Hi, the city's catering department is about to tender for a waiter robot for its canteens in museums, care homes and offices, and I want us to bid. They want a human-shaped robot that greets guests, speaks, shows a face and brings a tray to the table. Staff key in a table number and guests take their plates themselves. Reckon on 100 a year, in small lots, as each site wants its own colours. It's a middle-priced product: cheap shouldn't show, but they will compare bids.

It should stand 1.5 m tall, pass a 700 mm doorway and turn round inside a 1 m circle with no tray on. Top speed is 1 m/s, with 10 kg on the tray, for 6 hours on a charge from their 24 V chargers. The trays are theirs: they have a 20 mm rod across the underside, 500 mm long. The floors are level, with magnetic guide tape 30 mm wide and 125 kHz tags at the stops, but there are ramped cable strips and hollows up to 8 mm. Drinks get spilled. Two people carry it up steps, so keep it under 65 kg.

The tender has a safety section. It must halt for people in its way. A 22 mm emergency stop to IEC 60947-5-1 has to halt it within 0.5 m from full speed with a full tray, even if the software hangs. It mustn't tip over at 10 degrees with a full tray, and it must survive a 300 N kick on the front, 240 mm above the floor. When it's switched off, one person has to be able to roll it out of the way. The city's own technicians do the repairs on site with ordinary hand tools, so batteries, electronics and damaged outside pieces must come off without sending the robot back.

# The design

The hard part of this robot is its base. It is tall, it carries 10 kg out in front, and it must keep its grip on floors with 8 mm strips and hollows. The arms never hand anything over, because guests take their own plates. Powered arms would add motors, pinch points and cost for nothing, so arms and neck are fixed and only the wheels are driven.

**Steering and grip**

To turn inside 1 m, I compare one steered drive wheel with two driven wheels on a common axis. The steered wheel needs a second actuator and swings the body wide. Two wheels under the body axis turn it on the spot. The farthest point is then a hand, about 413 mm out, so the circle is about 830 mm.

A wheel of 160 mm at 120 rpm gives 1.0 m/s. A 60 W motor at 3,000 rpm makes 0.19 N m, and through 25:1 at 75% that is about 3.5 N m. With roughly 67 kg loaded and a ramp of 0.5 m/s², the tyres must give about 48 N: 34 N to accelerate and the rest for rolling. That is 48 × 0.08 / 2 = 1.9 N m a wheel. Each axle runs in two 6002 bearings in its own housing. The outer one sits within 3 mm of the tyre's middle plane, so the gearhead carries little but torque.

Four castors carry the chassis. If the drive wheels were fixed to the same plate, a tyre would hang in the air over an 8 mm hollow. Separate swing arms would each need a pivot stiff enough to hold a wheel upright. Instead, both drives ride on one cradle: two 4 mm steel cheeks joined by a cross bar, swinging on rubber-bushed pivots 120 mm ahead of the axle. Five degrees each way gives 120 × sin 5° = 10.5 mm at the wheels. A horn on each cheek meets the ends of a slot in the chassis plate.

Two soft springs of 43 N act 176 mm behind the pivot. With the cradle's own weight they press the tyres down with about 200 N, whatever is on the tray. The pivot is only 40 mm above the floor, so thrust adds 40/120 of itself to that load. On a wet floor with a friction of 0.35 the tyres still pull 0.35 × 200 / (1 − 0.35/3) = 79 N, above the 48 N needed. Springs of 35 N would leave 175 N on the tyres, and at that friction the emergency stop would take about the full 0.5 m. Above about 205 N, full thrust on a dry floor could lift the front castors of the empty robot.

With a solid bar the cradle would lift a tyre that meets an 8 mm hollow alone. The middle 184 mm of the bar is therefore milled to a tee, with a 40 × 4 flange and a web 5 thick and 12 high. It twists more than twenty times as easily as the full 40 × 16 section, yet still holds the wheels upright.

**Weight low and behind**

Two 12 V, 28 Ah lead batteries weigh 17.2 kg. Lithium would be lighter but dearer, and here the weight is useful: it stands on the chassis plate behind the mast, against the tray. They hold 672 Wh. At 80% depth, with about an eighth lost at this discharge rate, a draw of 75 W lasts 6.3 h.

**The tray's load goes into steel**

The shell could carry the arms, but then every lean on a hand would work its bonded seams. I put a welded mast of 40 × 40 × 2 square tube inside, with a cross bar of 3 mm wall at the shoulders. A bent steel tube, 25 × 2, runs through each arm to an aluminium pin, which two M8 screws hold to that bar. The tray puts 50 N on each hand. Somebody will lean on one, so I size for 300 N: 300 × 294 mm over a section modulus of 733 mm³ is 120 MPa where the tube leaves the pin. S235 yields at about 235. The bar's rear wall is the softer place: under such a lean it lets the hand sink by an estimated 4 mm, which is to be tested.

The notches in the hands open upward and have a floor radius of 11 mm for the 20 mm rod. They are cut in line with the rod, so the two hands are mirror images. The forearms toe in, and a notch square to them would lie about 7° askew in plan and rise about 9° outward, with the rod on its edges. Each notch is about 17 mm deep, less than the rod is thick, so the rod bears on the floor while the tray's underside stays almost 3 mm above the fingers. The mast stands on peelable shims, because a 0.05 mm error at the foot's 100 mm bolt pitch moves the shoulders by 0.47 mm.

**A shell for 100 a year in many colours**

Injection moulds for a torso don't pay at this volume, and hand-laid glass fibre costs labour on every piece. I form the large shells from 3.5 mm ABS in halves, trim them with a router and paint them to order. Forming needs draft and no undercuts, so the halves part along the widest line. Small curved pieces, such as ears, elbows, hands, lugs and most joining strips, are sintered from PA12 without tooling. The simple covers of upper arm and forearm are moulded in ABS. Brackets, chassis and deck are laser-cut sheet.

The front kick lands between the panel's lower sill and its upper ledge. By lever, about 220 N goes to the sill, or 110 N to each of two aluminium brackets. At the screw holes that is 110 × 49 mm on a net 31 × 4 section, about 65 MPa. A kick in line with one bracket gives it all 220 N, or about 130 MPa; 5052-H32 yields at about 190. The ledge passes some 40 N to each of two studs.

**Electrics, stopping and cables**

The electronics hang under an aluminium deck, out of the way of spills: power on the left, logic on the right. The stop button has two normally closed contacts. One drops the motor relay, the other disables the drivers, so neither waits for software. The fallen relay lays a 0.47 ohm resistor across the drivers, and the motors brake into it. A selector at the back opens that circuit for pushing by hand.

A magnetic bar reads the tape ahead of the axle, a tag reader sits behind it, and an ultrasonic ranger looks out through the front panel. The looms are tied to the mast. The leads of touch panel, body and head part at plugs behind the touch panel, whose own lead hangs in a loop so that it can be drawn out.

**Building and repairing it**

Mast, cradle and castors go onto the chassis plate first, then batteries and the wired deck. The panels slide onto their studs, the body drops over the mast, and the skirts snap on from the sides. Arms and head follow, and the touch panel closes the back. For service, two screws behind free the skirts. The electronics are then in reach, each battery lifts over the lip of its tray and comes out at its side once its strap and leads are off, and two more screws free a panel.

**Verdicts**

- Height: met, 1,500 mm. Doorway: met, 620 mm across the skirt. Turning circle: met, about 830 mm.
- Mass: met on paper. I budgeted 50 kg, but the pieces add up to nearer 57. To be weighed. Carrying it up steps: not met, since it has no handles. It needs two grips, one low on the chassis plate and one high on the mast, through openings in the shell; their places have to be worked out.
- Payload: met for strength at 50 N a hand. Tray rod: the notches fit it, to be tested. Holding the tray: not met. Nothing locks it, and its load must stay behind the hands. The hands need a catch over the rod, and the arm tubes, not the bonded shell, a hold for the tray's back edge, to be worked out on the city's trays.
- Speed: met, 1.0 m/s. Running time: 6.3 h estimated, a thin margin; to be tested with aged batteries. Once they have lost a twentieth of their capacity they fall short of 6 h, so larger ones or a lower draw must be worked out. The 24 V supply is met for voltage, but the city's chargers need a plug that fits the socket and ties its pilot contact to minus, which keeps the robot from driving off while it charges. One comes in the box with each robot, for the technicians to fit to the charger's lead. The socket and its fuse take 5 A, so the city must be asked for its chargers' current, and whether they suit lead batteries.
- Strips and hollows of 8 mm: met for travel. One tyre alone in such a hollow keeps an estimated 50 N, enough to roll on, but on a wet floor not to start at the full ramp. For that the controller's ramp must come down to (2 × 0.35 × 50 − 14) / 67 = 0.3 m/s². To be tested.
- Tape and tags: sensors fitted; tracking to be tested.
- Speech, face and table numbers: met in equipment, with a voice board and two speakers, a display behind the face window and a touch panel on the back.
- Halting for people: only partly met. At 0.5 m the 60 degree beam reaches 0.29 m either side of its axis, 312 mm up. It misses table edges and whatever is level with the hands. The manual therefore asks for 500 mm from the tape's middle to any table, as the hands sweep 413 mm in a turn, and for more where the tray's front corners sweep farther: always some 90 mm beyond them. A tray 500 mm wide that reaches 200 mm ahead of its rod sweeps about 560 mm, and needs 650 mm. The controller holds the robot to 0.5 m/s between the tables' tags. More rangers must cover its full width, at skirt and tray height, out past the stopping distance; their places have to be worked out, they add cost, and they must be tested on people in thick, soft clothes, which return little sound.
- Emergency stop: device and circuit met. Estimated 0.33 m dry and 0.42 m wet. Spilled drinks make a friction as low as 0.35 likely. The tyres then brake with 0.35 × 200 / (1 + 0.35/3) = 63 N, and with 14 N of rolling that slows 67 kg at 1.15 m/s², or within 0.44 m. The resistor brakes less toward the end, which makes it about 0.46 m; to be tested. On estimates that is too near 0.5 m to count as met. Stiffer springs would shorten it, but full thrust could then lift the empty robot's front castors, so the drivers' current limit must come down with them; the two have to be worked out together.
- Tilt of 10 degrees: forward, (175 − 21) / 442 gives 19 degrees with the estimated loaded centre of mass. Sideways no tyre lifts before about 11. To be tested. A steady forward push of about 90 N at the shoulders still topples it when loaded. The front castors must stand farther forward, under a longer skirt; each 10 mm adds 67 × 9.81 × 10 / 1,085 = 6 N, and how far they go has to be worked out.
- Kick: brackets met; the bonds and the ABS to be tested.
- Rolling by hand: about 30 N estimated, to be tested. There is no parking brake, which level floors allow.
- Spills: electronics sheltered, but the robot isn't sealed; to be tested.
- Site repair: met for batteries, electronics, skirts and panels. The shells of torso, head and arms are bonded, so each of these is replaced as a unit.
- Colours: met by painting. Price: not costed, which has to be done before we bid.

The model that follows doesn't yet have the carrying grips, the catch and back hold for the tray, the further rangers, the front castors' new place, the stiffer springs with their lower current limit, the gentler ramp, or the larger batteries or lower draw, and all of them hold up its release.

design.py (build123d, millimetres) builds the pieces and their assembly, and ends with product, the parts list, where each made piece names the folder of its shop programs. Its other words: bodies: what moves as one, the first standing still; joins: how the copies of a body hold; joints: a tree, each at 0 in the pose drawn; stops: copies that meet at the end of a range; couples: gears, screws, belts and cables; rolls: how it runs on the floor; springs: their two ends; cables: drawn only; order: each copy with the way it comes from, and how far; show: about six seconds of the product at work; along: threaded on before the wire is fixed; carries: the load of its use; yearly: how many are made in a year; spec: the ratings, loads, sizes and flows of such a product; drives: what moves each axis; tools: tool points with their payload; unit: two parts of one bought reducer or screw. Part 1 of 4:

FILE: design.py
"""Restaurant service robot: a tape-guided waiter on two driven wheels, with a formed shell and fixed tray arms.

+x is forward, +y is its left, z is up; the origin lies on the floor, under the middle of the wheel axis.
"""

import functools
import math

from build123d import *


# ---------------------------------------------------------------- shells
WALL, DRAFT, GLUE, HALF_JOINT = 3.5, 1.5, 0.1, 0.08
FLOOR_GAP, SEAM_Z, SEAM_GAP, NECK_TOP = 20, 403, 1.5, 1248
STRIP_W, SIDE_STRIP, SHOULDER_STRIP = 24, (432, 1055), (1113, 1240)  # joining strips behind the seams, and their heights
STRIP_T, RIB_T = 2, 4  # plain strips, and those that stiffen shoulders and head
# z, reach forward, reach back, half width, fullness in front, fullness behind (2 is an ellipse)
BODY = [
    (0, 293, 293, 293, 2, 2),
    (46, 293, 293, 293, 2, 2),
    (112, 305, 303, 304, 2, 2),
    (176, 314, 303, 305, 2, 2),
    (240, 318, 292, 301, 2, 2),
    (310, 312, 268, 288, 2, 2),
    (400, 287, 230, 255, 2, 2),
    (480, 244, 189, 214, 2, 2),
    (550, 204, 157, 175, 2, 2),
    (620, 179, 142, 152, 2.1, 2.1),
    (700, 169, 139, 146, 2.2, 2.3),
    (780, 158, 137, 143, 2.3, 2.5),
    (840, 150, 138, 143, 2.5, 2.8),
    (900, 146, 143, 156, 3.3, 3.4),
    (970, 146, 150, 162, 4.4, 4.2),
    (1040, 148, 156, 163, 5.8, 4.8),
    (1105, 150, 159, 163, 8, 5),
    (1147, 145, 149, 162, 8, 4.4),
    (1180, 117, 117, 152, 5, 3.3),
    (1202, 80, 77, 112, 2.7, 2.3),
    (1212, 61, 61, 66, 2, 2),
    (1226, 57, 57, 57, 2, 2),
    (1238, 57, 57, 57, 2, 2),
    (1254, 57, 57, 57, 2, 2),
    (1275, 57, 57, 57, 2, 2),
]
SKIRT_STEP, SKIRT_JOINT = 5, 0.3  # the lower skirt stands this far proud of the upper one; the gap between its halves
RIM_R = BODY[0][1] + SKIRT_STEP
GROOVE_Z, GROOVE_R, GROOVE_DEPTH = 71, 18, 1.8
SCORE_D, SCORE_DEPTH, SCORE_ENDS = 2.5, 1, (46, 142)  # the seam above the panels runs on across the lower skirt, between these angles; there it is a routed line
# x, z of the lower skirt's upper edge, seen from the side
ARCH = [(326, 170), (316, 206), (301, 246), (280, 285), (228, 348), (180, 389), (123, 420), (40, 445), (-15, 451), (-68, 446), (-120, 428), (-170, 398), (-220, 351), (-262, 296), (-308, 214)]
BEAD_D, BEAD_SQUEEZE = 7, 1
PANEL_LOW, PANEL_X, REAR_PANEL_Y = 182, 135, 185  # the panels end behind the lower skirt
PORT_W, PORT_H, PORT_R, PORT_Z, PORT_BACK = 78, 36, 4, 312, 289

# chest wedge: x, half width and z of its top edge, its tip, and the point where it runs out
WEDGE_TOP, WEDGE_TIP, WEDGE_END = (150, 147, 1140), (214, 91, 864), (169, 5, 668)
WEDGE_EDGE_R, WEDGE_BACK = 12, 92
# the yoke blends the wedge's top into the shoulders; rows as for the body
YOKE = [(1000, 230, 140, 176, 8, 4), (1055, 192, 140, 168, 8, 4), (1105, 166, 140, 162, 8, 4), (1147, 147, 130, 158, 7.5, 4), (1180, 113, 105, 146, 5, 3)]
RECESS_W, RECESS_DEPTH, RECESS_R, RECESS_FLOOR_R, RECESS_DRAFT = 144, 52, 8, 5, 3
RECESS_TOP, RECESS_END, RECESS_BROW = 32, 272, 17  # down the face from its top edge; the slope of its upper wall
SHOULDER_HOLE, NECK_HOLE = 50, 12
PAD_X, PAD_Z, PAD_W, PAD_H = -162, 1026, 250, 186  # seat of the touch panel on the back
TOUCH_CUT, TOUCH_CUT_R, TOUCH_SCREWS = (190, 146), 4, (206, 120)
CONTROL_HOLE = 22.5  # for 22 mm devices to IEC 60947-5-1
CONTROLS = {"Stop button": (1160, 150), "Start button": (880, 180), "Main switch": (355, 196), "Charge socket": (355, 164), "Brake release": (355, 180)}  # z, angle
BACK_CONTROLS, REAR_CONTROLS = list(CONTROLS)[:2], list(CONTROLS)[2:]
STOP_FLAT_D, STOP_SINK = 100, 2.5  # the stop button's flat seat, behind the left shoulder

# x, reach up, reach down, half width, fullness above and below, height of the widest line
HEAD = [
    (-143, 13, 13, 15, 2, 2, 1378),
    (-139, 38, 38, 43, 2.1, 2.1, 1378),
    (-128, 67, 67, 76, 2.1, 2.1, 1377),
    (-109, 92, 92, 105, 2.1, 2.1, 1376),
    (-80, 115, 111, 129, 2.1, 2.1, 1373),
    (-44, 128, 121, 142, 2.1, 2.1, 1370),
    (0, 130, 128, 147, 2.1, 2.1, 1370),
    (42, 121, 125, 143, 2.1, 2.1, 1370),
    (78, 111, 113, 133, 2.2, 2.2, 1365),
    (105, 98, 94, 119, 2.3, 2.4, 1358),
    (121, 78, 75, 102, 2.7, 2.8, 1355),
    (128, 56, 56, 83, 4, 4, 1353),
]
NECK_GAP, NECK_RING_T, NECK_RING_SQUEEZE = 4, 10, 1  # the head stands on the mast, and a foam ring closes its gap to the neck
HEAD_LOW = NECK_TOP + NECK_GAP
THROAT_X, THROAT_D = 14, 50  # the way up for the neck tube and the cables
FACE_X, FACE_Z = HEAD[-1][0], HEAD[-1][6]
WINDOW_W, WINDOW_H, WINDOW_R, WINDOW_T = 141, 82, 2, 3
EAR_X, EAR_Z, EAR_Y, EAR_W, EAR_H = 4, 1357, 157, 88, 128
EAR_CROWN = [(0.03, 0), (0.18, 0.2), (0.36, 0.9), (0.55, 2.3), (0.72, 4.8), (0.86, 9), (0.95, 16), (0.99, 25), (1, 37)]  # share of the oval, and depth under its top
EAR_HOLE, EAR_PITCH = 3.5, (20, 24)
EAR_SEAT_D, SPEAKER_D, SPEAKER_AT = 50, 40, -17
HATCH, HATCH_R, HATCH_Z, HATCH_LIP, HATCH_GAP = (160, 124), 20, 1372, 4, 0.4  # service opening in the back of the head

# ---------------------------------------------------------------- arms: the left one, whose mirror image is the right
SHOULDER, ELBOW, WRIST = Vector(8, 214, 1085), Vector(56, 245, 858), Vector(279, 215, 865)
UPPER_LEN, FORE_LEN = (SHOULDER - ELBOW).length, (WRIST - ELBOW).length
ELBOW_ANGLE = (SHOULDER - ELBOW).get_angle(WRIST - ELBOW)
DOME_R, DOME_DROP = 51, 40
UPPER_TOP = UPPER_LEN - DOME_DROP
COLLAR_R, COLLAR_END_R, COLLAR_Y, COLLAR_LEN, COLLAR_BLEND_R, COLLAR_SHIFT = 58, 42, 165, 46, 20, Vector(-4, 0, -3)
UPPER_R, FORE_R, WRIST_R, BALL_R = 46, 45, 29, 40
MITRE_AT, MITRE_ANGLE = 18, 23
HAND_LEN, HAND_R, HAND_WIDEST, NOTCH_AT, NOTCH_R, NOTCH_EDGE_R, FINGER_GAP = 72, 34, 31, 27, 11, 3, 2
COVER, LAP, SLIP = 3, 12, 0.2  # wall of the small covers, length of their spigots, play a side
TUBE_D, TUBE_WALL, TUBE_BEND_R, TUBE_PAST = 25, 2, 50, 11
HAND_SPIGOT, HAND_SCREW_AT, HAND_SCREW_SEAT, HAND_SCREW_BORE = 28, 13, 16.1, 9
PIN_D, PIN_FIT_D, PIN_FLAT, PIN_IN, PIN_OUT, PIN_SCREWS = 40, 32.8, 15, 35, 240, (50, 82)  # shoulder pin, along y
SOCKET_D, TUBE_BORE, TUBE_BORE_LEN, PLUG_D, PLUG_LEN = TUBE_D + 0.25, 21.25, 30, 21, 20  # the tube's ends are drilled to size
HAND_BASE, FOAM_T = 8, 4

# ---------------------------------------------------------------- chassis and drives, all
PLATE_T, SHEET_T = 4, 2
CHASSIS_D, CHASSIS_Z = 530, 132
CHASSIS_TOP = CHASSIS_Z + PLATE_T
FRONT_WINDOW, BATTERY_WINDOW = (188, 0, 110, 90), (-128, 122, 76, 116)  # they lighten the plate: x, y, length and width
WHEEL_D, WHEEL_W, WHEEL_RIM_D, TRACK = 160, 40, 130, 420
AXLE_Z = WHEEL_D / 2
# along the axle, from the robot's middle
MOTOR_TAIL, MOTOR_AT, GEAR_AT, GEAR_FACE, GEAR_SHAFT_END = 8, 24, 88, 136, 158
COUPLING_AT, AXLE_IN, JOURNAL_AT, HUB_AT, HUB_END = 141, 159, 173, 216, 238
BEARING_AT = (177, 203)
AXLE_D, BEARING_D, BEARING_W = 15, 32, 9  # ball bearing 6002
HOUSING_END = BEARING_AT[1] + BEARING_W
AXLE_END = HUB_END - 0.5
STUB_D, AXLE_COLLAR_D, CLIP_GROOVE, COUPLING_D, COUPLING_LEAD, SHAFT_PLAY = 12, 20, (12, 1.35), 24, 0.8, 0.03  # groove for DIN 6799 - 12
GEAR_KEY, STUB_KEY, HUB_KEY = (4, 12, 150), (4, 10, 166), (5, 16, 227)  # DIN 6885 A: width, length, middle
KEY_PLAY, KEY_DEPTH = 0.03, {4: (2.5, 1.8), 5: (3, 2.3)}  # in the shaft, in the hub
HOUSING_D, HOUSING_BORE, FLANGE_D, FLANGE_T, SPIGOT_D, PILOT_D, PILOT_LEN = 48, 28, 80, 8, 44, 36, 3
FLANGE_AT = GEAR_FACE + PLATE_T
MOTOR_PCD, RETAINER_PCD, MOTOR_D, RATIO = 66, 40, 60, 25

# Both drives ride on one sprung cradle, which swings 10 mm up and down at the wheels; the chassis stands on four castors.
# The springs are soft and the pivot is low, so that neither they nor the drives' thrust lift the chassis off its castors.
# The cradle is a twist beam in elastic bushes, so that each tyre follows its own side of the floor.
SWING_X, SWING_Z, SWING = 120, 40, 5  # the pivot, and the degrees each way
PIVOT_D, PIVOT_LEN, PIVOT_PLAY, BUSH = 10, 12, 0.5, (18, 11, 24, 4)  # shoulder screw; the bush's outside, length, flange and its thickness
BUSH_GRIP = 0.3  # the bush is so much larger than its bore
HANGER_W, HANGER_Y, DRIVE_BOLTS = 50, FLANGE_AT + PIVOT_PLAY + BUSH[3] + PLATE_T / 2, (26, 26)  # the bolts' reach from the leg, and their pitch
HANGER_PATH = [(-42, -PLATE_T / 2), (0, -PLATE_T / 2), (0, SWING_Z - 18 - CHASSIS_Z)]
HORN_W, HORN_TOP, CHEEK_WAIST, CHEEK_TOP = 18, CHASSIS_TOP + 6, 84, 116
HORN_SLOT = HORN_W / math.cos(math.radians(SWING)) + 2 * (CHASSIS_TOP - SWING_Z) * math.tan(math.radians(SWING))
HORN_SLOT_W = PLATE_T + 2 * (PIVOT_PLAY + BUSH[3])
CROSS_BAR, CROSS_X, CROSS_Z, CROSS_SCREWS, CROSS_DOWELS, CROSS_DOWEL = (40, 16), 56, 48, 12, 30, (5, 12)
TEE_LEN, TEE_WEB, TEE_FLANGE, TEE_END_R, TEE_ROOT_R = 184, 5, 4, 12, 2  # the middle of the cross bar
SPRING_Y, SPRING_POCKET, SPRING_SEAT = 114, (33, 3), (26, 13)
SPRING_WIRE, SPRING_D, SPRING_COILS, SPRING_FREE = 2, 32, 8, 136
SPRING_Z = CROSS_Z + CROSS_BAR[1] / 2 - SPRING_POCKET[1]
SPRING_FITTED = CHASSIS_Z - SPRING_Z

FRONT_CASTOR, REAR_CASTOR = (200, 95), (-215, 68)
CASTOR_AT = {name: (x, side * y) for names, (x, y) in ((("left", "right"), FRONT_CASTOR), (("rear", "second rear"), REAR_CASTOR)) for name, side in zip(names, (1, -1))}
CASTOR_H, CASTOR_WHEEL_D, CASTOR_TRAIL, CASTOR_PLATE_T, CASTOR_SPACER_AF = 100, 75, 25, 2.5, 14
CASTOR_HOLES = [(x, y) for x in (-22, 22) for y in (-27.5, 27.5)]

# Each skirt half snaps on from its side, by pegs in rubber grommets, and two screws behind lock the halves together.
PEG_D, PEG_BARB_D, PEG_BOSS_D, PEG_HOLE, PEG_LIP = 8, 9.6, 16, 14, 2.5
RIM_PEG_Z, RIM_PAD, SIDE_PEG_Z, NOSE_PEG, PEG_PAD = 37, (64, 28), 354, (288, 152), 40
TAB_X, TAB_Y, TAB_W, TAB_TIP_W, TAB_ROOT, TAB_SCREWS = 120, 252, 76, 34, 18, [(219, -9), (219, 9)]
TAB_PATH = [(192, -PLATE_T / 2), (TAB_Y - PLATE_T / 2, -PLATE_T / 2), (TAB_Y - PLATE_T / 2, RIM_PEG_Z - PEG_HOLE - CHASSIS_Z)]
SKIRT_LAP, SKIRT_STRIP, SKIRT_RIB_Z = 24, (23, 176), 112
SKIRT_SCREW_Z, SKIRT_SCREW_ANGLE, SKIRT_SCREW_SINK = (90, 160), 177, 0.45  # the wall lies a little in, next to its parting
SENSOR_X, SENSOR_SCREWS, SENSOR_Y = 106, [(77, -38), (77, 38)], 35
BAR_SIZE, BAR_Z, READER_SIZE, READER_Z = (25, 180, 25), 25, (42, 100, 24), 40
SENSOR_PATH = [(68, -SHEET_T / 2), (SENSOR_X - SHEET_T / 2, -SHEET_T / 2), (SENSOR_X - SHEET_T / 2, 26 - CHASSIS_Z)]

# The batteries lie behind the mast, against the tray's load; each comes out at its side, over the lip of its tray.
BATTERY, BATTERY_AT, STRAP_SCREW_Y, PAD_T, POLE = (165, 125, 175), (-122, 93), 77, 2, (66, 42)  # 12 V 28 Ah block
BATTERY_Z = CHASSIS_TOP + SHEET_T + PAD_T
BATTERY_TOP = BATTERY_Z + BATTERY[2]
CUSHION_T, CUSHION_SQUEEZED = 6, 4
STRAP_OUT = 25  # from the battery's middle, past the rear castor's bolts
TRAY_X, TRAY_LIP = BATTERY[0] / 2 + 0.5 + SHEET_T / 2, 14
TRAY_PATH = [(-TRAY_X, TRAY_LIP), (-TRAY_X, SHEET_T / 2), (TRAY_X, SHEET_T / 2), (TRAY_X, TRAY_LIP)]
STRAP_W, STRAP_Y, STRAP_END, STRAP_H = 25, BATTERY[1] / 2 + 0.5 + SHEET_T / 2, STRAP_SCREW_Y + 9, PAD_T + BATTERY[2] + CUSHION_SQUEEZED + SHEET_T / 2
STRAP_PATH = [(-STRAP_END, SHEET_T / 2), (-STRAP_Y, SHEET_T / 2), (-STRAP_Y, STRAP_H), (STRAP_Y, STRAP_H), (STRAP_Y, SHEET_T / 2), (STRAP_END, SHEET_T / 2)]
FUSE_AT = (20, -168)

# ---------------------------------------------------------------- mast, deck and head frame, all
MAST, MAST_WALL, MAST_R, FOOT, FOOT_BOLTS, GUSSET = 40, 2, 3, 124, 100, (40, 80)
BAR_WALL, BAR_R = 3, 4  # the shoulder bar, whose rear wall takes the arms' torque
SPINE_X = SHOULDER.X - PIN_FLAT + MAST / 2 - BAR_WALL
FOOT_DOWELS, FOOT_DOWEL = [(-50, -25), (50, 25)], (6, 10)
# The welded mast stands on four laminated shims, which are peeled until it is plumb within 0.5 at the shoulders; they take out 0.8 degrees of lean.
SHIM_D, SHIM_T = 22, 2
FOOT_TOP, MAST_TOP, BAR_HALF, BAR_HOLE = CHASSIS_TOP + SHIM_T + PLATE_T, SHOULDER.Z - MAST / 2, 130, 8.4
NECK_TUBE_D, NECK_TUBE_WALL, NECK_BORE, NECK_TUBE_TOP, NECK_SCREW_Z = 30, 3, (25, 54), 1262, 1236
# A plate on the neck tube holds the top of the torso to the mast. It is screwed to a flange in the neck, and shifts 3 each way to centre the shell between the shoulders.
NECK_FLANGE_Z, NECK_FLANGE_W, NECK_PLATE, NECK_PLATE_T, NECK_PLATE_SCREWS, NECK_SHIFT = (1213, 1224), 94, 80, 3, 54, 3
NECK_WAY_X, NECK_WAY = 36, (14, 30)  # the way for the head's leads and their plug, ahead of the neck tube
STEM_D, STEM_FIT_D, STEM_LEN, STEM_PCD, SHELF_Z = 35, NECK_BORE[0] - 0.1, 50, 22, 1295
FRAME_X = FACE_X - WALL - GLUE
FRAME_PATH = [(SPINE_X - 22, SHELF_Z + PLATE_T / 2), (FRAME_X - PLATE_T / 2, SHELF_Z + PLATE_T / 2), (FRAME_X - PLATE_T / 2, FACE_Z + 49)]
DISPLAY_HOLES, STANDOFF_LEN = (134, 54), 10
DECK_X, DECK_D, DECK_W, DECK_T = 28, 488, 472, 3
DECK_Z = SEAM_Z - DECK_T
PILLAR_D, PILLARS = 14, [(178, 150), (178, -150), (-35, 165), (-35, -165), (-170, 0)]
GROMMET_HOLE, GROMMETS, DECK_GROMMET = 30, [(100, 100), (100, -100)], (62, -20)
TIES, UPPER_PLUG_Z, LOWER_PLUG_Z, PANEL_PLUG_AT = (660, 770, 880), 965, 262, (-160, 107)
PLUG_SIZE = {"Head plug": (10, 26, 40), "Body plug": (10, 20, 40), "Touch plug": (10, 12, 40), "Battery plug": (16, 34, 48), "Motor plug": (12, 16, 40), "Panel plug": (16, 42, 40)}
LUG_R, LUG_W, LUG_H = 216, 100, 16
# Each panel slides on from its end. Its ledge forks over two studs under the deck; its sill bears on two brackets on the chassis, and is screwed to them from outside, behind the skirt.
LEDGE_W, LEDGE_H, LEDGE_T, STUD_R, STUD_ANGLE = 172, 28, 9, 228, 16
STUD_D, STUD_NECK, STUD_HEAD_D, STUD_LEAD, STUD_LEN = 10, LEDGE_T + 0.3, 18, 1.5, 13
SILL_X, SILL_Y, SILL_PAST, SILL_H, SILL_T = 238, {0: FRONT_CASTOR[1], 180: REAR_CASTOR[1]}, 45, 40, 5  # the brackets stand over the castors
STAY_W, STAY_SCREWS, PANEL_SCREW_Z, PANEL_SCREW_HOLE = 40, [(216, -10), (216, 10)], 166, 7
STAY_PATH = [(192, PLATE_T / 2), (SILL_X - PLATE_T / 2, PLATE_T / 2), (SILL_X - PLATE_T / 2, PANEL_LOW + SILL_T + 2 - CHASSIS_TOP)]
BRACKET_W, BRACKET_Y, BRACKET_SCREWS, TONGUE_T, BODY_SCREW_PITCH, BODY_SCREW_Z = 64, DECK_W / 2 + 1, [(212, -44), (212, 44)], 6, 40, 380
BRACKET_PATH = [(202, -PLATE_T / 2), (BRACKET_Y - PLATE_T / 2, -PLATE_T / 2), (BRACKET_Y - PLATE_T / 2, SIDE_PEG_Z - PEG_HOLE - DECK_Z)]
INSERT_LEN = {3: 4, 4: 8}
RANGER_SCREWS = 100
# The electrics hang under the deck, out of the way of spills: power on the left, logic on the right, each behind one skirt half. x, y, turn
MODULES = {"Motor driver": [(82, 125, 0), (82, 62, 0)], "Motor relay": [(-62, 118, 0)], "Brake resistor": [(170, 60, 90)], "Terminal block": [(-55, 30, -90)], "Logic fuse": [(75, 180, 0)],
           "Charge fuse": [(-90, 168, 0)], "Sense fuse": [(-88, 58, 90)], "Converter 12 V": [(45, -70, 0)], "Converter 5 V": [(-45, -78, 180)], "Radio receiver": [(146, -150, 90)]}
# their length, width and height, without the two screw ears
MODULE_SIZE = {"Motor driver": (56, 56, 24), "Motor relay": (30, 30, 34), "Brake resistor": (86, 40, 20), "Terminal block": (96, 22, 17), "Logic fuse": (40, 18, 22), "Main fuse": (40, 18, 22),
               "Charge fuse": (40, 18, 22), "Sense fuse": (40, 18, 22), "Converter 12 V": (46, 36, 20), "Converter 5 V": (46, 36, 20), "Radio receiver": (44, 28, 14)}
EAR_OUT = 7  # from a module's end to its screw
BOARD_T, BOARD_INSET = 1.6, 5
BOARD_Z = SEAM_Z - STANDOFF_LEN
BOARDS = {"Controller board": ((55, -145, -90), (100, 130)), "Voice board": ((-92, -135, 0), (84, 66))}  # place and size
# keyed sockets of the boards: x, y on the board
SOCKETS = {
    "Controller board": {"supply": (26, 57), "left encoder": (8, 57), "magnetic bar": (-20, 57), "left driver": (-42, 42), "touch panel": (-42, 25), "start button": (-42, 8), "face": (-42, -8), "relay": (-42, -25), "right driver": (-42, -42),
                         "voice": (-22, -57), "right encoder": (3, -57), "tag reader": (22, -57), "radio": (42, -38), "stop": (42, -19), "ranger": (42, 0), "charger": (42, 19), "battery sense": (42, 38)},
    "Voice board": {"supply": (35, -14), "control": (35, 8), "left speaker": (-35, 12), "right speaker": (-35, -4)},
}

MIN = (Align.CENTER, Align.CENTER, Align.MIN)
MAX = (Align.CENTER, Align.CENTER, Align.MAX)
CLEAR = {3: 3.4, 4: 4.5, 5: 5.5, 6: 6.6, 8: 9}  # clearance holes to ISO 273
CLINCH_SHANK, CLINCH_BODY = 5.4, 7.9  # of an M4 clinch nut
STANDOFF_D, EDGE = 4.2, 0.5
M4_NUT, NUT_POCKET, WASHER_D, WASHER_T = (7, 3.2), 4, 15, 1.2  # flats and height to ISO 4032, and a wide washer for M4
TAP_DRILL = {3: 2.5, 4: 3.3, 5: 4.2, 6: 5, 8: 6.8}
# blind threads: depth of the thread and of the core hole
RETAINER_THREAD, STEM_THREAD, NECK_THREAD, AXLE_THREAD, PILLAR_THREAD, ARM_THREAD, PIN_THREAD, CROSS_THREAD = (8, 10), (10, 13), (16, 19), (14, 17), (16, 20), (20, 24), (22, 26), (18, 22)


# ================================================================ sculpted surfaces
def blend(rows):
    """Gives the row at any place u, counted in rows, on curves that pass through the rows and never overshoot them."""
    steps = [math.hypot(b[0] - a[0], max(abs(v - u) for u, v in zip(a[1:4], b[1:4]))) for a, b in zip(rows, rows[1:])]
    rates = [[(v - u) / h for u, v in zip(a, b)] for a, b, h in zip(rows, rows[1:], steps)]
    inner = [[3 * (g + h) / ((2 * h + g) / p + (h + 2 * g) / q) if p * q > 0 else 0 for p, q in zip(a, b)] for a, b, g, h in zip(rates, rates[1:], steps, steps[1:])]
    slopes = [rates[0], *inner, rates[-1]]

    def row(u):
        k = min(max(int(u), 0), len(steps) - 1)
        t, h = u - k, steps[k]
        return [(1 + 2 * t) * (1 - t) ** 2 * a + t * (1 - t) ** 2 * h * p + t * t * (3 - 2 * t) * b + t * t * (t - 1) * h * q for a, b, p, q in zip(rows[k], rows[k + 1], slopes[k], slopes[k + 1])]

    return row


body_row, yoke_row, head_row = blend(BODY), blend(YOKE), blend(HEAD)


def outline(row, angle):
    """The point of a row's section at an angle: along its reach, and across."""
    c, s = math.cos(math.radians(angle)), math.sin(math.radians(angle))
    reach, n = (row[1], row[4]) if c > 0 else (row[2], row[5])
    k = (abs(c) ** n + abs(s) ** n) ** (-1 / n)
    return reach * k * c, row[3] * k * s, n


def body_point(u, angle, rows=body_row):
    """Full sections lean in from the parting, for draft."""
    row = rows(u)
    x, y, n = outline(row, angle)
    return Vector(x, y * (1 - min(n - 2, 1) * math.tan(math.radians(DRAFT)) * abs(x) / row[3]), row[0])


def head_point(u, angle):
    row = head_row(u)
    z, y, _ = outline(row, angle)
    return Vector(row[0], -y, row[6] + z)


def surface(point, u, angle, inset=0.0):
    """A point that lies inset under a surface, and the normal there."""
    normal = (point(u, angle + 0.005) - point(u, angle - 0.005)).cross(point(u + 0.001, angle) - point(u - 0.001, angle)).normalized()
    return point(u, angle) - normal * inset, normal


def level(z):
    """The place in the body's rows that lies at a height."""
    low, high = 0.0, len(BODY) - 1.0
    for _ in range(30):
        mid = (low + high) / 2
        low, high = (mid, high) if body_row(mid)[0] < z else (low, mid)
    return low


def seat(z, angle, inset=0.0):
    """A plane that touches the body, its z outward and its x level."""
    origin, normal = surface(body_point, level(z), angle, inset)
    return Plane(origin, Vector(0, 0, 1).cross(normal), normal)


def spline(points, closed=False):
    return Edge.make_spline(points, periodic=closed, parameters=list(range(len(points) + closed)))


@functools.cache
def half_body(first, last, facing, inset, spans=16, point=body_point):
    """The half of the body that faces an angle, between two rows. It runs on past its parting, with draft."""
    ahead = Vector(1, 0, 0).rotate(Axis.Z, facing)
    side, wires, count = Vector(0, 0, 1).cross(ahead), [], 3 * (last - first)
    for i in range(count + 1):
        points = [surface(point, first + i / 3, facing + 89.99 * (2 * j / spans - 1), inset)[0] for j in range(spans + 1)]
        step = (points[1] - points[0]).length
        ways = [(side * way * math.tan(math.radians(2 * DRAFT)) - ahead) * step for way in (-1, 1)]
        points = [points[0] + ways[0] * 2, points[0] + ways[0], *points, points[-1] + ways[1], points[-1] + ways[1] * 2]
        if i in (0, count):
            points = [Vector(p.X, p.Y, points[0].Z) for p in points]
        wires.append(Wire([spline(points), Edge.make_line(points[-1], points[0])]))
    return Solid.make_loft(wires)


@functools.cache
def head_body(inset):
    wires, count = [], 3 * (len(HEAD) - 1)
    for i in range(count + 1):
        points = [surface(head_point, i / 3, 180 + j * 360 / 40, inset)[0] for j in range(40)]
        if i in (0, count):
            points = [Vector(HEAD[-1][0] - inset if i else HEAD[0][0] + inset, p.Y, p.Z) for p in points]
        wires.append(Wire([spline(points, closed=True)]))
    return Solid.make_loft(wires)


def zone(x=(-500, 500), y=(-500, 500), z=(-100, 1600)):
    return Solid.make_box(x[1] - x[0], y[1] - y[0], z[1] - z[0], Plane((x[0], y[0], z[0])))


def half_space(point, normal, inset=0.0):
    """All that lies beyond a plane that is moved back by inset."""
    plane = Plane(Vector(point) - Vector(normal).normalized() * inset, z_dir=normal)
    return Solid.make_box(4000, 4000, 2000).moved(plane.location * Pos(-2000, -2000, 0))


CHEST_UP = (Vector(WEDGE_TOP[0], 0, WEDGE_TOP[2]) - Vector(WEDGE_TIP[0], 0, WEDGE_TIP[2])).normalized()
CHEST = Plane((WEDGE_TOP[0], 0, WEDGE_TOP[2]), (0, 1, 0), Vector(0, 1, 0).cross(CHEST_UP))


def chest_recess(inset):
    """What the recess takes out of the chest: deep under its brow, and running out toward the tip."""
    depth, brow, draft = 2 * RECESS_DEPTH, math.radians(RECESS_BROW), math.radians(RECESS_DRAFT)
    mouth = 0.2 - inset
    with BuildPart() as recess:
        for w in (mouth, -depth):
            top = w * math.tan(brow) - RECESS_TOP + inset / math.cos(brow)
            with BuildSketch(CHEST.offset(w)), Locations((0, top)):
                RectangleRounded(RECESS_W + 2 * (inset + w * math.tan(draft)), 420 + top, RECESS_R + 2 + inset, align=(Align.CENTER, Align.MAX))
        loft()
        with BuildSketch(CHEST.offset(mouth)):
            Rectangle(400, 1000)
        extrude(amount=20)
        fillet([e for e in recess.edges() if abs((p := CHEST.to_local_coords(e.center())).Z - mouth) < 0.01 and abs(p.X) < 150 and abs(p.Y) < 480], RECESS_R - inset)
        slope = RECESS_DEPTH / (RECESS_END - RECESS_TOP - RECESS_DEPTH * math.tan(brow))
        under = (-CHEST.z_dir - CHEST.y_dir * slope).normalized()
        add(half_space(CHEST.from_local_coords((0, -RECESS_END, 0)), under, -inset), mode=Mode.SUBTRACT)
        floor = max(recess.faces().filter_by(GeomType.PLANE), key=lambda face: face.normal_at().dot(under))
        fillet([e for e in floor.edges() if CHEST.to_local_coords(e.center()).Z < mouth + 0.01], RECESS_FLOOR_R + inset)
    return recess.part


def chest_wedge(inset):
    """The wedge on the chest: a slanted face, a facet under it, and two flanks a side. The yoke rounds its top off."""
    top, tip, end = map(Vector, (WEDGE_TOP, WEDGE_TIP, WEDGE_END))
    facets = [(tip, CHEST.z_dir), (tip, Vector(0, 1, 0).cross(tip - end))]
    for a, b, flare in ((tip, top, 0.04), (end, tip, 0.35)):
        normal = (b - a).cross(Vector(1, -flare, 0))
        facets += [(a, normal), (Vector(a.X, -a.Y, a.Z), Vector(normal.X, -normal.Y, normal.Z))]
    with BuildPart() as wedge:
        add(zone(x=(WEDGE_BACK - 5, 300), z=(600, 1200)))
        for point, normal in facets:
            add(half_space(point, normal, WEDGE_EDGE_R), mode=Mode.SUBTRACT)
        offset(amount=WEDGE_EDGE_R - inset)
        add(zone(x=(0, WEDGE_BACK)), mode=Mode.SUBTRACT)
        add(chest_recess(inset), mode=Mode.SUBTRACT)
        yoke = half_body(0, len(YOKE) - 1, 0, inset, 32, functools.partial(body_point, rows=yoke_row))
        add(zone(x=(WEDGE_BACK / 2, 300), z=(YOKE[0][0] + 10, NECK_TOP)) - yoke, mode=Mode.SUBTRACT)
    return wedge.part


def touch_pad(inset):
    with BuildPart() as pad:
        with BuildSketch(Plane.YZ.offset(PAD_X + inset)), Locations((0, PAD_Z)):
            RectangleRounded(PAD_W - 2 * inset, PAD_H - 2 * inset, 22 - inset)
        extrude(amount=60, taper=-5)
        fillet(pad.faces().sort_by(Axis.X)[0].edges(), 10 - inset)
    return pad.part


@functools.cache
def body_form(facing, inset):
    """Upper skirt, torso and neck in one: the outside of a half or, with inset, the room in it."""
    half = half_body(5, len(BODY) - 1, facing, inset, 32)
    if facing == 0:
        behind_recess = zone(x=(WEDGE_BACK + 3, 300), y=(-RECESS_W / 2 - 14, RECESS_W / 2 + 14), z=(940, 1126))
        return half - behind_recess + chest_wedge(inset)
    return half + touch_pad(inset) - Solid.make_cylinder(STOP_FLAT_D / 2, 30, CONTROL_SEATS["Stop button"].offset(-inset))


@functools.cache
def skirt_form(inset):
    """The left half of the lower skirt, with the groove above its rim."""
    groove = Pos(0, 0, GROOVE_Z) * Rot(0, 0, -90) * Solid.make_torus(body_row(level(GROOVE_Z))[3] + SKIRT_STEP + GROOVE_R - GROOVE_DEPTH, GROOVE_R + inset)
    return half_body(0, 8, 90, inset - SKIRT_STEP) - groove


def panel_form(facing, inset):
    return half_body(2, 7, facing, inset)


def arch():
    return Edge.make_spline([(x, 0, z) for x, z in ARCH])


def ring(radius, angles):
    return [(radius * math.cos(math.radians(a)), radius * math.sin(math.radians(a))) for a in angles]


def grid(width, height):
    return [(x * width / 2, y * height / 2) for x in (-1, 1) for y in (-1, 1)]


def turned(points, angle):
    return [tuple(Vector(p).rotate(Axis.Z, angle))[:2] for p in points]


def panel_studs(facing):
    return [(DECK_X + x, y) for x, y in ring(STUD_R, (facing - STUD_ANGLE, facing + STUD_ANGLE))]


MOTOR_SCREWS, RETAINER_SCREWS = ring(MOTOR_PCD / 2, (45, 135, 225, 315)), ring(RETAINER_PCD / 2, (90, 210, 330))
STEM_SCREWS, NECK_PLATE_HOLES = ring(STEM_PCD / 2, (0, 120, 240)), grid(NECK_PLATE_SCREWS, NECK_PLATE_SCREWS)
CONTROL_SEATS = {name: seat(z, angle, STOP_SINK if name == "Stop button" else 0) for name, (z, angle) in CONTROLS.items()}
SKIRT_SCREWS = [seat(z, SKIRT_SCREW_ANGLE, SKIRT_SCREW_SINK - SKIRT_STEP) for z in SKIRT_SCREW_Z]
HATCH_PLANE = Plane((HEAD[0][0], 0, HATCH_Z), (0, -1, 0), (-1, 0, 0))
HATCH_SCREWS = [Plane(point, (0, 1, 0), normal) for point, normal in (surface(head_point, 1.2, angle) for angle in (0, 180))]
PAD = Plane((PAD_X, 0, PAD_Z), (0, -1, 0), (-1, 0, 0))
FACE = Plane((FRAME_X, 0, FACE_Z), (0, 1, 0), (1, 0, 0))
EAR = Plane((EAR_X, EAR_Y, EAR_Z), (-1, 0, 0), (0, 1, 0))
PORT = Plane((PORT_BACK, 0, PORT_Z), (0, 1, 0), (1, 0, 0))


# ================================================================ shells
def body_half(facing):
    with BuildPart() as half:
        add(body_form(facing, 0) & zone(x=(HALF_JOINT, 500) if facing == 0 else (-500, -HALF_JOINT), z=(SEAM_Z, NECK_TOP)))
        add(body_form(facing, WALL), mode=Mode.SUBTRACT)
        with BuildSketch(Plane.XZ), Locations((SHOULDER.X, SHOULDER.Z)):
            Circle(SHOULDER_HOLE / 2)
        extrude(amount=200, both=True, mode=Mode.SUBTRACT)
    return half.part


def make_body_front():
    return body_half(0)


def make_body_back():
    with BuildPart() as back:
        add(body_half(180))
        with BuildSketch(PAD):
            RectangleRounded(*TOUCH_CUT, TOUCH_CUT_R)
            with Locations(*grid(*TOUCH_SCREWS)):
                Circle(CLEAR[4] / 2)
        extrude(amount=10, both=True, mode=Mode.SUBTRACT)
        with Locations(*(CONTROL_SEATS[name] for name in BACK_CONTROLS)):
            Cylinder(CONTROL_HOLE / 2, 16, rotation=(0, 0, 35), mode=Mode.SUBTRACT)
        with Locations(seat(NECK_SCREW_Z, 180)):  # the way in to the neck screw
            Cylinder(NECK_HOLE / 2, 16, mode=Mode.SUBTRACT)
    return back.part


def seam_strip(heights, thickness):
    """Bonded behind the body's seam, it lines the halves up and laps each"""
    with BuildPart() as lap:
        add(half_body(5, len(BODY) - 1, 180, WALL + GLUE, 32) & zone(x=(-STRIP_W / 2, 0), y=(0, 500), z=heights))
        add(half_body(5, len(BODY) - 1, 180, WALL + GLUE + thickness, 32), mode=Mode.SUBTRACT)
        mirror(about=Plane.YZ)
    return lap.part


def make_side_strip():
    return seam_strip(SIDE_STRIP, STRIP_T)


def make_shoulder_strip():
    return seam_strip(SHOULDER_STRIP, RIB_T)


def make_neck_flange():
    """Bonded in the neck between the shoulder strips, with a pocket under each hole for its nut"""
    low, high = NECK_FLANGE_Z
    with BuildPart() as flange:
        add(half_body(5, len(BODY) - 1, 180, WALL + 1.5 * GLUE, 32) & zone(x=(-500, 0), y=(-NECK_FLANGE_W / 2, NECK_FLANGE_W / 2), z=NECK_FLANGE_Z))
        mirror(about=Plane.YZ)
        with BuildSketch(Plane.XY.offset(low)):
            with Locations((SPINE_X, 0)):
                Circle(NECK_TUBE_D / 2 + NECK_SHIFT + 2)
            with Locations((NECK_WAY_X, 0)):
                RectangleRounded(*NECK_WAY, 3)
            with Locations(*NECK_PLATE_HOLES):
                Circle(CLEAR[4] / 2)
        extrude(amount=high - low, mode=Mode.SUBTRACT)
        with BuildSketch(Plane.XY.offset(low)), Locations(*NECK_PLATE_HOLES):
            RegularPolygon(M4_NUT[0] / 2 + GLUE, 6, major_radius=False)
        extrude(amount=NUT_POCKET, mode=Mode.SUBTRACT)
        with Locations((SPINE_X, 0, low)):
            Cone(NECK_TUBE_D / 2 + NECK_SHIFT + 5, NECK_TUBE_D / 2, NECK_SHIFT + 5, align=MIN, mode=Mode.SUBTRACT)
    return flange.part


def make_neck_plate():
    """It slides down the neck tube, so the torso's height is left to the deck"""
    with BuildPart() as plate:
        with BuildSketch():
            RectangleRounded(NECK_PLATE, NECK_PLATE, 18)
            with Locations((SPINE_X, 0)):
                Circle(NECK_TUBE_D / 2 + SLIP, mode=Mode.SUBTRACT)
            with Locations((NECK_WAY_X + NECK_WAY[0] / 2, 0)):
                RectangleRounded(2 * NECK_WAY[0], NECK_WAY[1], 3, mode=Mode.SUBTRACT)
            with Locations(*NECK_PLATE_HOLES):
                Circle(2 + NECK_SHIFT, mode=Mode.SUBTRACT)
        extrude(amount=NECK_PLATE_T)
    return plate.part


def make_neck_ring():
    """Bonded under the head, it plugs the top of the neck"""
    with BuildPart() as foam:
        with BuildSketch():
            Circle(BODY[-1][3] - WALL + 0.5)
            with Locations((THROAT_X, 0)):
                Circle(THROAT_D / 2 + 2, mode=Mode.SUBTRACT)
        extrude(amount=NECK_RING_T)
    return foam.part


def score_line(steps):
    """Points along the middle of the seam's round floor, on the left half."""
    (first, last), u = SCORE_ENDS, level(SEAM_Z - SEAM_GAP / 2)
    return [surface(body_point, u, first + (last - first) * k / steps, SCORE_DEPTH - SCORE_D / 2 - SKIRT_STEP)[0] for k in range(steps + 1)]


def skirt_score():
    """The seam's line, open toward the side."""
    line = spline(score_line(12))
    with BuildPart() as score:
        for k in range(13):
            along = line % (k / 12)
            with BuildSketch(Plane(line @ (k / 12), Vector(0, 1, 0) - along * along.Y, along)), Locations((SCORE_D, 0)):
                SlotCenterToCenter(2 * SCORE_D, SCORE_D)
        loft()
    return score.part


@functools.cache
def skirt_half():
    with BuildPart() as skirt:
        with BuildSketch(Plane.XZ.offset(-SKIRT_JOINT / 2)):
            with BuildLine():
                Spline(*ARCH)
                Polyline(ARCH[-1], (-340, ARCH[-1][1]), (-340, FLOOR_GAP), (340, FLOOR_GAP), (340, ARCH[0][1]), ARCH[0])
            make_face()
        extrude(amount=400, dir=(0, 1, 0))
        add(skirt_form(0), mode=Mode.INTERSECT)
        add(skirt_form(WALL), mode=Mode.SUBTRACT)
        add(skirt_score(), mode=Mode.SUBTRACT)
    return skirt.part


def make_skirt_left():
    with BuildPart() as skirt:
        add(skirt_half())
        with Locations(*SKIRT_SCREWS):
            Cylinder(CLEAR[4] / 2, 12, mode=Mode.SUBTRACT)
    return skirt.part


def make_skirt_right():
    return mirror(skirt_half(), Plane.XZ)


def skirt_strip(way):
    """Bonded in the right half, it laps the joint in front (way 1) or behind; its rib takes a kick to the chassis plate's edge"""
    beyond = sorted((way * (CHASSIS_D / 2 + 1), way * 500))
    with BuildPart() as lap:
        add(zone(x=beyond, y=(0, SKIRT_LAP), z=SKIRT_STRIP) - skirt_form(WALL + GLUE + COVER))
        add(zone(x=beyond, y=(0, PLATE_T / 2), z=(SKIRT_RIB_Z, SKIRT_STRIP[1])))
        add(skirt_form(WALL + GLUE), mode=Mode.INTERSECT)
        mirror(about=Plane.XZ)
    return lap.part


def make_front_strip():
    with BuildPart() as lap:
        add(skirt_strip(1))
        with BuildSketch(Plane.XZ), Locations(NOSE_PEG):
            Circle(PEG_HOLE / 2)
        extrude(amount=PLATE_T, both=True, mode=Mode.SUBTRACT)
    return lap.part


def insert_boss(size):
    """The boss for a threaded insert and its hole, behind a strip that is bonded to the wall at z = 0."""
    depth = WALL + GLUE + INSERT_LEN[size] + 3
    return lathed([(0, -WALL - 1), (3 * size, -WALL - 1), (3 * size, -depth), (0, -depth)]), lathed([(0, 0), (size + 1, 0), (size + 1, -depth), (0, -depth)])


def make_rear_strip():
    boss, hole = insert_boss(4)
    with BuildPart() as lap:
        add(skirt_strip(-1))
        with Locations(*SKIRT_SCREWS):
            add(boss)
            add(hole, mode=Mode.SUBTRACT)
    return lap.part


def peg(boss):
    """A barbed peg on its boss, down through a grommet whose face is z = 0. Its pad is bonded to the skirt while it sits there."""
    grip = PLATE_T + 2 * PEG_LIP
    return lathed([(0, boss), (PEG_BOSS_D, boss), (PEG_BOSS_D, 0), (PEG_D, 0), (PEG_D, -grip), (PEG_BARB_D, -grip - 1), (PEG_BARB_D, -grip - 2), (3, -grip - 10), (0, -grip - 10)])


def make_rim_peg():
    """Its pad has the curve of the skirt's rim"""
    wall = RIM_R - WALL - GLUE
    with BuildPart() as part:
        with Locations((TAB_X, RIM_R, 0)):
            Box(RIM_PAD[0], RIM_R, RIM_PAD[1])
        Cylinder(wall - COVER, RIM_PAD[1], mode=Mode.SUBTRACT)
        with Locations(Plane((TAB_X, TAB_Y + PEG_LIP, 0), z_dir=(0, 1, 0))):
            add(peg(30))
        Cylinder(wall, RIM_PAD[1], mode=Mode.INTERSECT)
    return part.part


def make_side_peg():
    """It holds the top of a skirt half"""
    with BuildPart() as part:
        add(zone(x=(-PEG_PAD / 2, 0), y=(BRACKET_Y, 500), z=(SIDE_PEG_Z - PEG_PAD / 2, SIDE_PEG_Z + PEG_PAD / 2)) - skirt_form(WALL + GLUE + COVER))
        with Locations(Plane((0, BRACKET_Y + PEG_LIP, SIDE_PEG_Z), (1, 0, 0), (0, 1, 0))):
            add(peg(50))
        add(skirt_form(WALL + GLUE) & zone(x=(-PEG_PAD, 0)), mode=Mode.INTERSECT)
        mirror(about=Plane.YZ)
    return part.part


def make_nose_peg():
    """Bonded in the left half, it snaps into the front strip's rib"""
    (x, z), near = NOSE_PEG, SKIRT_LAP + 3
    with BuildPart() as part:
        add(zone(x=(x, 500), y=(near, near + PEG_PAD), z=(z - PEG_PAD / 2, z + PEG_PAD / 2)) - skirt_form(WALL + GLUE + COVER))
        add(zone(x=(x - PEG_BOSS_D / 2 - 2, 500), y=(near, near + 5), z=(z - PEG_BOSS_D / 2 - 2, z + PEG_BOSS_D / 2 + 2)))
        with Locations(Plane((x, PLATE_T / 2 + PEG_LIP, z), z_dir=(0, 1, 0))):
            add(peg(SKIRT_LAP))
        add(skirt_form(WALL + GLUE), mode=Mode.INTERSECT)
    return part.part


@functools.cache
def make_edge_bead_left():
    """A rubber bead on the lower skirt's edge, pressed against the body: the light ledge."""
    line, points = arch().positions([k / 120 for k in range(121)]), []

    def above(p):
        a, b = next(((a, b) for a, b in zip(line, line[1:]) if b.X <= p.X), line[-2:])
        return p.Z > a.Z + (b.Z - a.Z) * (p.X - a.X) / (b.X - a.X)

    for angle in (0.05, *range(4, 177, 4), 179.95):
        low, high = 3.0, 7.0
        for _ in range(16):
            u = (low + high) / 2
            low, high = (low, u) if above(surface(body_point, u, angle, WALL - SKIRT_STEP)[0]) else (u, high)
        points.append(surface(body_point, level(body_row(u)[0] + 1.5), angle, BEAD_SQUEEZE - BEAD_D / 2)[0])
    ways = [Vector(0, 1, 0), *(c - a for a, c in zip(points, points[2:])), Vector(0, -1, 0)]
    with BuildPart() as bead:
        for point, way in zip(points, ways):
            with BuildSketch(Plane(point, way.cross(Vector(0, 0, 1)), way)):
                Circle(BEAD_D / 2)
        loft()
    return bead.part


def make_edge_bead_right():
    return mirror(make_edge_bead_left(), Plane.XZ)


def panel(facing, half_width=500):
    with BuildPart() as blank:
        add(panel_form(facing, 0) & zone(x=(PANEL_X, 500) if facing == 0 else (-500, -PANEL_X), y=(-half_width, half_width), z=(PANEL_LOW, SEAM_Z - SEAM_GAP)))
        add(panel_form(facing, WALL), mode=Mode.SUBTRACT)
    return blank.part


def make_front_panel():
    with BuildPart() as front:
        add(panel(0))
        with BuildSketch(PORT):
            RectangleRounded(PORT_W, PORT_H, PORT_R)
        extrude(amount=50, mode=Mode.SUBTRACT)
    return front.part


def make_rear_panel():
    with BuildPart() as rear:
        add(panel(180, REAR_PANEL_Y))
        with Locations(*(CONTROL_SEATS[name] for name in REAR_CONTROLS)):
            Cylinder(CONTROL_HOLE / 2, 20, mode=Mode.SUBTRACT)
    return rear.part


def deck_segment(facing, half_width, z):
    """What lies between the lugs' inner radius and the wall, at the front or the back."""
    with BuildPart() as segment:
        add(panel_form(facing, WALL + GLUE) & zone(x=(100, 500) if facing == 0 else (-500, -100), y=(-half_width, half_width), z=z))
        with Locations((DECK_X, 0, SEAM_Z)):
            Cylinder(LUG_R, 200, mode=Mode.SUBTRACT)
    return segment.part


def body_lug(facing):
    """Bonded into the body's lower edge, it stands on the deck"""
    return deck_segment(facing, LUG_W / 2, (SEAM_Z, SEAM_Z + LUG_H))


def make_front_lug():
    return body_lug(0)


def make_rear_lug():
    return body_lug(180)


@functools.cache
def make_side_lug_left():
    """Bonded across the body's seam, it stands on the deck, and its tongue is screwed to the deck bracket from outside"""
    with BuildPart() as lug:
        with BuildSketch(Plane.XZ.offset(-BRACKET_Y)):
            with Locations((0, SEAM_Z)):
                Rectangle(BRACKET_W, SEAM_Z - BODY_SCREW_Z + 10, align=(Align.CENTER, Align.MAX))
            with Locations((0, BODY_SCREW_Z)), GridLocations(BODY_SCREW_PITCH, 0, 2, 1):
                SlotCenterToCenter(4, CLEAR[4], mode=Mode.SUBTRACT)
        extrude(amount=-TONGUE_T)
        chamfer(lug.edges().filter_by(Axis.X).group_by(Axis.Z)[0].sort_by(Axis.Y)[0], 3)
        add(half_body(5, len(BODY) - 1, 90, WALL + 2 * GLUE, 32) & zone(x=(-LUG_W / 2, LUG_W / 2), y=(DECK_W / 2 - 10, 500), z=(SEAM_Z, SIDE_STRIP[0] - 2)))
    return lug.part


def make_side_lug_right():
    return mirror(make_side_lug_left(), Plane.XZ)

def panel_ledge(facing):
    """Bonded to a panel's upper edge, it hangs on two studs by flared slots, whose ends take a push to the deck"""
    half = STUD_D / 2 + SLIP
    with BuildPart() as ledge:
        add(deck_segment(facing, LEDGE_W / 2, (DECK_Z - LEDGE_H, DECK_Z)))
        add(panel_form(facing, WALL + 5) & zone(y=(-LEDGE_W, LEDGE_W), z=(DECK_Z - 2 * LEDGE_H, DECK_Z - LEDGE_T)), mode=Mode.SUBTRACT)
        with BuildSketch(Plane.XY.offset(DECK_Z)), Locations(*(Pos(x, y) * Rot(0, 0, facing) for x, y in panel_studs(facing))):
            Circle(half)
            Polygon((0, -half), (0, half), (-STUD_D, half), (-2 * STUD_D, 2 * half), (-2 * STUD_D, -2 * half), (-STUD_D, -half), align=None)
        extrude(amount=-LEDGE_T, mode=Mode.SUBTRACT)
    return ledge.part


def make_front_ledge():
    return panel_ledge(0)


def make_rear_ledge():
    return panel_ledge(180)


def panel_sill(facing):
    """Bonded along a panel's lower edge, its shelf takes a kick to the brackets, and a tongue is screwed to each"""
    end, half = Rot(0, 0, facing), SILL_Y[facing] + SILL_PAST
    with BuildPart() as sill:
        add(panel_form(facing, WALL + GLUE) & end * zone(x=(SILL_X, 500), y=(-half, half), z=(PANEL_LOW, PANEL_LOW + SILL_H)))
        add(panel_form(facing, WALL + GLUE + COVER) & zone(z=(PANEL_LOW + SILL_T, SEAM_Z)), mode=Mode.SUBTRACT)
        with BuildSketch(Plane(end * Plane.YZ.offset(SILL_X).location)), GridLocations(2 * SILL_Y[facing], 0, 2, 1):
            with Locations((0, PANEL_LOW + SILL_T)):
                RectangleRounded(STAY_W - 8, PANEL_LOW + SILL_T - PANEL_SCREW_Z + 12, 4, align=(Align.CENTER, Align.MAX))
            with Locations((0, PANEL_SCREW_Z)):
                Circle(PANEL_SCREW_HOLE / 2, mode=Mode.SUBTRACT)
        extrude(amount=TONGUE_T)
    return sill.part


def make_front_sill():
    return panel_sill(0)


def make_rear_sill():
    return panel_sill(180)


def make_sensor_duct():
    """The walls of the front opening, with the ranger's seat behind."""
    with BuildPart() as duct:
        with BuildSketch(PORT):
            RectangleRounded(PORT_W + 10, PORT_H + 10, PORT_R + 5)
            SlotOverall(RANGER_SCREWS + 12, 14)
            RectangleRounded(PORT_W, PORT_H, PORT_R, mode=Mode.SUBTRACT)
        extrude(amount=40)
        add(panel_form(0, WALL + GLUE), mode=Mode.INTERSECT)
        with BuildSketch(PORT), GridLocations(RANGER_SCREWS, 0, 2, 1):
            Circle(2)
        extrude(amount=INSERT_LEN[3] + 3, mode=Mode.SUBTRACT)
    return duct.part


def make_insert_strip():
    """Bonded behind the touch panel's seat"""
    with BuildPart() as strip:
        with BuildSketch():
            RectangleRounded(14, TOUCH_SCREWS[1] + 16, 4)
            with GridLocations(0, TOUCH_SCREWS[1], 1, 2):
                Circle(2.5, mode=Mode.SUBTRACT)
        extrude(amount=-INSERT_LEN[4] - 2)
    return strip.part


# ================================================================ head
def head_form(way, inset):
    """The whole head, with the flat over the neck, which has the draft for the front (way 1) or the back (way -1)."""
    return head_body(inset) - half_space((0, 0, HEAD_LOW), (way * math.tan(math.radians(DRAFT)), 0, -1), inset)


def head_half(way):
    with BuildPart() as half:
        add(head_form(way, 0) & half_space((way * HALF_JOINT, 0, 0), (way, 0, 0)))
        add(head_form(way, WALL), mode=Mode.SUBTRACT)
        with Locations(Plane((EAR_X, 0, EAR_Z), (-way, 0, 0), (0, 1, 0))):
            Cylinder(EAR_SEAT_D / 2, 400, mode=Mode.SUBTRACT)
        with Locations(Plane((THROAT_X, 0, HEAD_LOW), (-way, 0, 0), (0, 0, 1))):
            Cylinder(THROAT_D / 2, 20, mode=Mode.SUBTRACT)
    return half.part


def make_head_front():
    with BuildPart() as front:
        add(head_half(1))
        with BuildSketch(FACE):
            RectangleRounded(WINDOW_W, WINDOW_H, WINDOW_R)
        extrude(amount=10, both=True, mode=Mode.SUBTRACT)
    return front.part


def hatch_outline(grow):
    """A prism through the back of the head, larger all round than its service opening by grow."""
    with BuildPart() as prism:
        with BuildSketch(HATCH_PLANE.offset(1)):
            RectangleRounded(HATCH[0] + 2 * grow, HATCH[1] + 2 * grow, HATCH_R + grow)
        extrude(amount=-80)
    return prism.part


def make_head_back():
    with BuildPart() as back:
        add(head_half(-1))
        add(hatch_outline(0), mode=Mode.SUBTRACT)
    return back.part


def make_head_cover():
    """Flush in the back of the head; the display, the stem's screws and the speakers are reached behind it"""
    with BuildPart() as cover:
        add(head_body(0) & hatch_outline(-HATCH_GAP))
        add(head_body(WALL), mode=Mode.SUBTRACT)
        with Locations(*HATCH_SCREWS):
            Cylinder(CLEAR[3] / 2, 12, mode=Mode.SUBTRACT)
    return cover.part


def make_cover_frame():
    """Bonded round the opening from inside, with a lip for the cover and a tab for each insert"""
    boss, hole = insert_boss(3)
    with BuildPart() as tabs:
        with BuildSketch(HATCH_PLANE.offset(2)):
            for screw, way in zip(HATCH_SCREWS, (1, -1)):
                with Locations((0, screw.origin.Z - HATCH_Z + way * 8)):
                    RectangleRounded(20, 36, 8)
        extrude(amount=-90)
    with BuildPart() as frame:
        add(head_body(WALL + GLUE) & hatch_outline(10))
        add(head_body(WALL + GLUE + STRIP_T), mode=Mode.SUBTRACT)
        add(hatch_outline(-HATCH_LIP) - tabs.part, mode=Mode.SUBTRACT)
        with Locations(*HATCH_SCREWS):
            add(boss)
            add(hole, mode=Mode.SUBTRACT)
    return frame.part


def head_liner(patch):
    """What a strip that is bonded behind the head's seam has of a patch."""
    with BuildPart() as liner:
        add(patch)
        for way in (1, -1):
            add(half_space((0, 0, HEAD_LOW), (way * math.tan(math.radians(DRAFT)), 0, -1), WALL + GLUE), mode=Mode.SUBTRACT)
        add(head_body(WALL + GLUE), mode=Mode.INTERSECT)
        add(head_body(WALL + GLUE + RIB_T) & zone(z=(HEAD_LOW + WALL + RIB_T + 0.5, 1600)), mode=Mode.SUBTRACT)
    return liner.part


def make_crown_strip():
    """It laps the seam from ear to ear"""
    return head_liner(zone(x=(-STRIP_W / 2, STRIP_W / 2), z=(EAR_Z + EAR_SEAT_D / 2 + 5, 1600)))


def make_chin_strip():
    """It laps the seam under the ears, and passes behind the throat"""
    with BuildPart() as patch:
        with BuildSketch(Plane.XY.offset(HEAD_LOW)):
            Rectangle(STRIP_W, 400)
            with Locations((STRIP_W / 2, 0)):
                RectangleRounded(THROAT_D / 2 + 18, THROAT_D + 36, 8, align=(Align.MAX, Align.CENTER))
            with Locations((THROAT_X, 0)):
                Circle(THROAT_D / 2, mode=Mode.SUBTRACT)
        extrude(amount=EAR_Z - EAR_SEAT_D / 2 - 5 - HEAD_LOW)
    return head_liner(patch.part)


def make_face_window():
    with BuildPart() as window:
        with BuildSketch():
            RectangleRounded(WINDOW_W - 0.8, WINDOW_H - 0.8, WINDOW_R)
        extrude(amount=WINDOW_T)
    return window.part


def ear_pad(inset):
    """An oval pad with a low crown and a rolled edge."""
    with BuildPart() as pad:
        for share, depth in EAR_CROWN:
            with BuildSketch(EAR.offset(-depth - inset * math.sqrt(1 - min(share, 1) ** 2))):
                Ellipse(share * (EAR_W / 2 - inset), share * (EAR_H / 2 - inset))
        loft()
    return pad.part


@functools.cache
def make_ear_left():
    """A hollow pad with eight sound holes. A ring on two posts finds the hole in the head, and holds the speaker."""
    with BuildPart() as ear:
        add(ear_pad(0) - head_body(-2 * GLUE))
        add(ear_pad(COVER), mode=Mode.SUBTRACT)
        with BuildSketch(EAR.offset(SPEAKER_AT - 4)):
            Circle(EAR_SEAT_D / 2 - SLIP)
            Circle(SPEAKER_D / 2 - 2, mode=Mode.SUBTRACT)
        extrude(amount=11)
        with BuildSketch(EAR.offset(SPEAKER_AT + 6)), GridLocations(SPEAKER_D + 2, 0, 2, 1):
            Rectangle(4, 12)
        extrude(amount=7.5)
        with BuildSketch(EAR.offset(SPEAKER_AT)):
            Circle(SPEAKER_D / 2 + GLUE)
        extrude(amount=-4, mode=Mode.SUBTRACT)
        with BuildSketch(EAR), GridLocations(*EAR_PITCH, 2, 4):
            Circle(EAR_HOLE / 2)
        extrude(amount=-9.5, mode=Mode.SUBTRACT)
    return ear.part


def make_ear_right():
    return mirror(make_ear_left(), Plane.XZ)


def strip(path, thickness):
    """The side view of a bent strip about its middle line; each bend has an inner radius of one thickness."""
    points = [Vector(p) for p in path]
    normals = [(b - a).normalized().rotate(Axis.Z, 90) for a, b in zip(points, points[1:])]
    mitres = [normals[0], *((a + b) / (1 + a.dot(b)) for a, b in zip(normals, normals[1:])), normals[-1]]
    left, right = ([p + m * side * thickness / 2 for p, m in zip(points, mitres)] for side in (1, -1))
    face = Face(Wire.make_polygon(right + left[::-1]))
    for k in range(1, len(points) - 1):
        inner, outer = (left, right) if normals[k - 1].cross(normals[k]).Z > 0 else (right, left)
        for corner, radius in ((inner[k], thickness), (outer[k], 2 * thickness)):
            face = face.fillet_2d(radius, [face.vertices().sort_by_distance(corner)[0]])
    return Plane.XZ * face


def make_head_frame():
    """A shelf on the stem and a face plate, which is bonded behind the face and carries window and display"""
    with BuildPart() as frame:
        extrude(strip(FRAME_PATH, PLATE_T), amount=30, both=True)
        with BuildSketch(FACE):
            RectangleRounded(WINDOW_W + 15, 2 * (FRAME_PATH[-1][1] - FACE_Z), 24)
        extrude(amount=-PLATE_T)
        with BuildSketch(FACE):
            RectangleRounded(120, 68, 2)
            with Locations(*grid(*DISPLAY_HOLES)):
                Circle(STANDOFF_D / 2)
        with BuildSketch(Plane.XY.offset(SHELF_Z + PLATE_T)), Locations((SPINE_X, 0)), Locations(*STEM_SCREWS):
            Circle(CLEAR[4] / 2)
        extrude(amount=-PLATE_T, mode=Mode.SUBTRACT)
    return frame.part


def lathed(profile):
    """A solid of revolution about z, from (diameter, z) corners."""
    with BuildPart() as part:
        with BuildSketch(Plane.XZ):
            Polygon(*((d / 2, z) for d, z in profile), align=None)
        revolve(axis=Axis.Z)
    return part.part
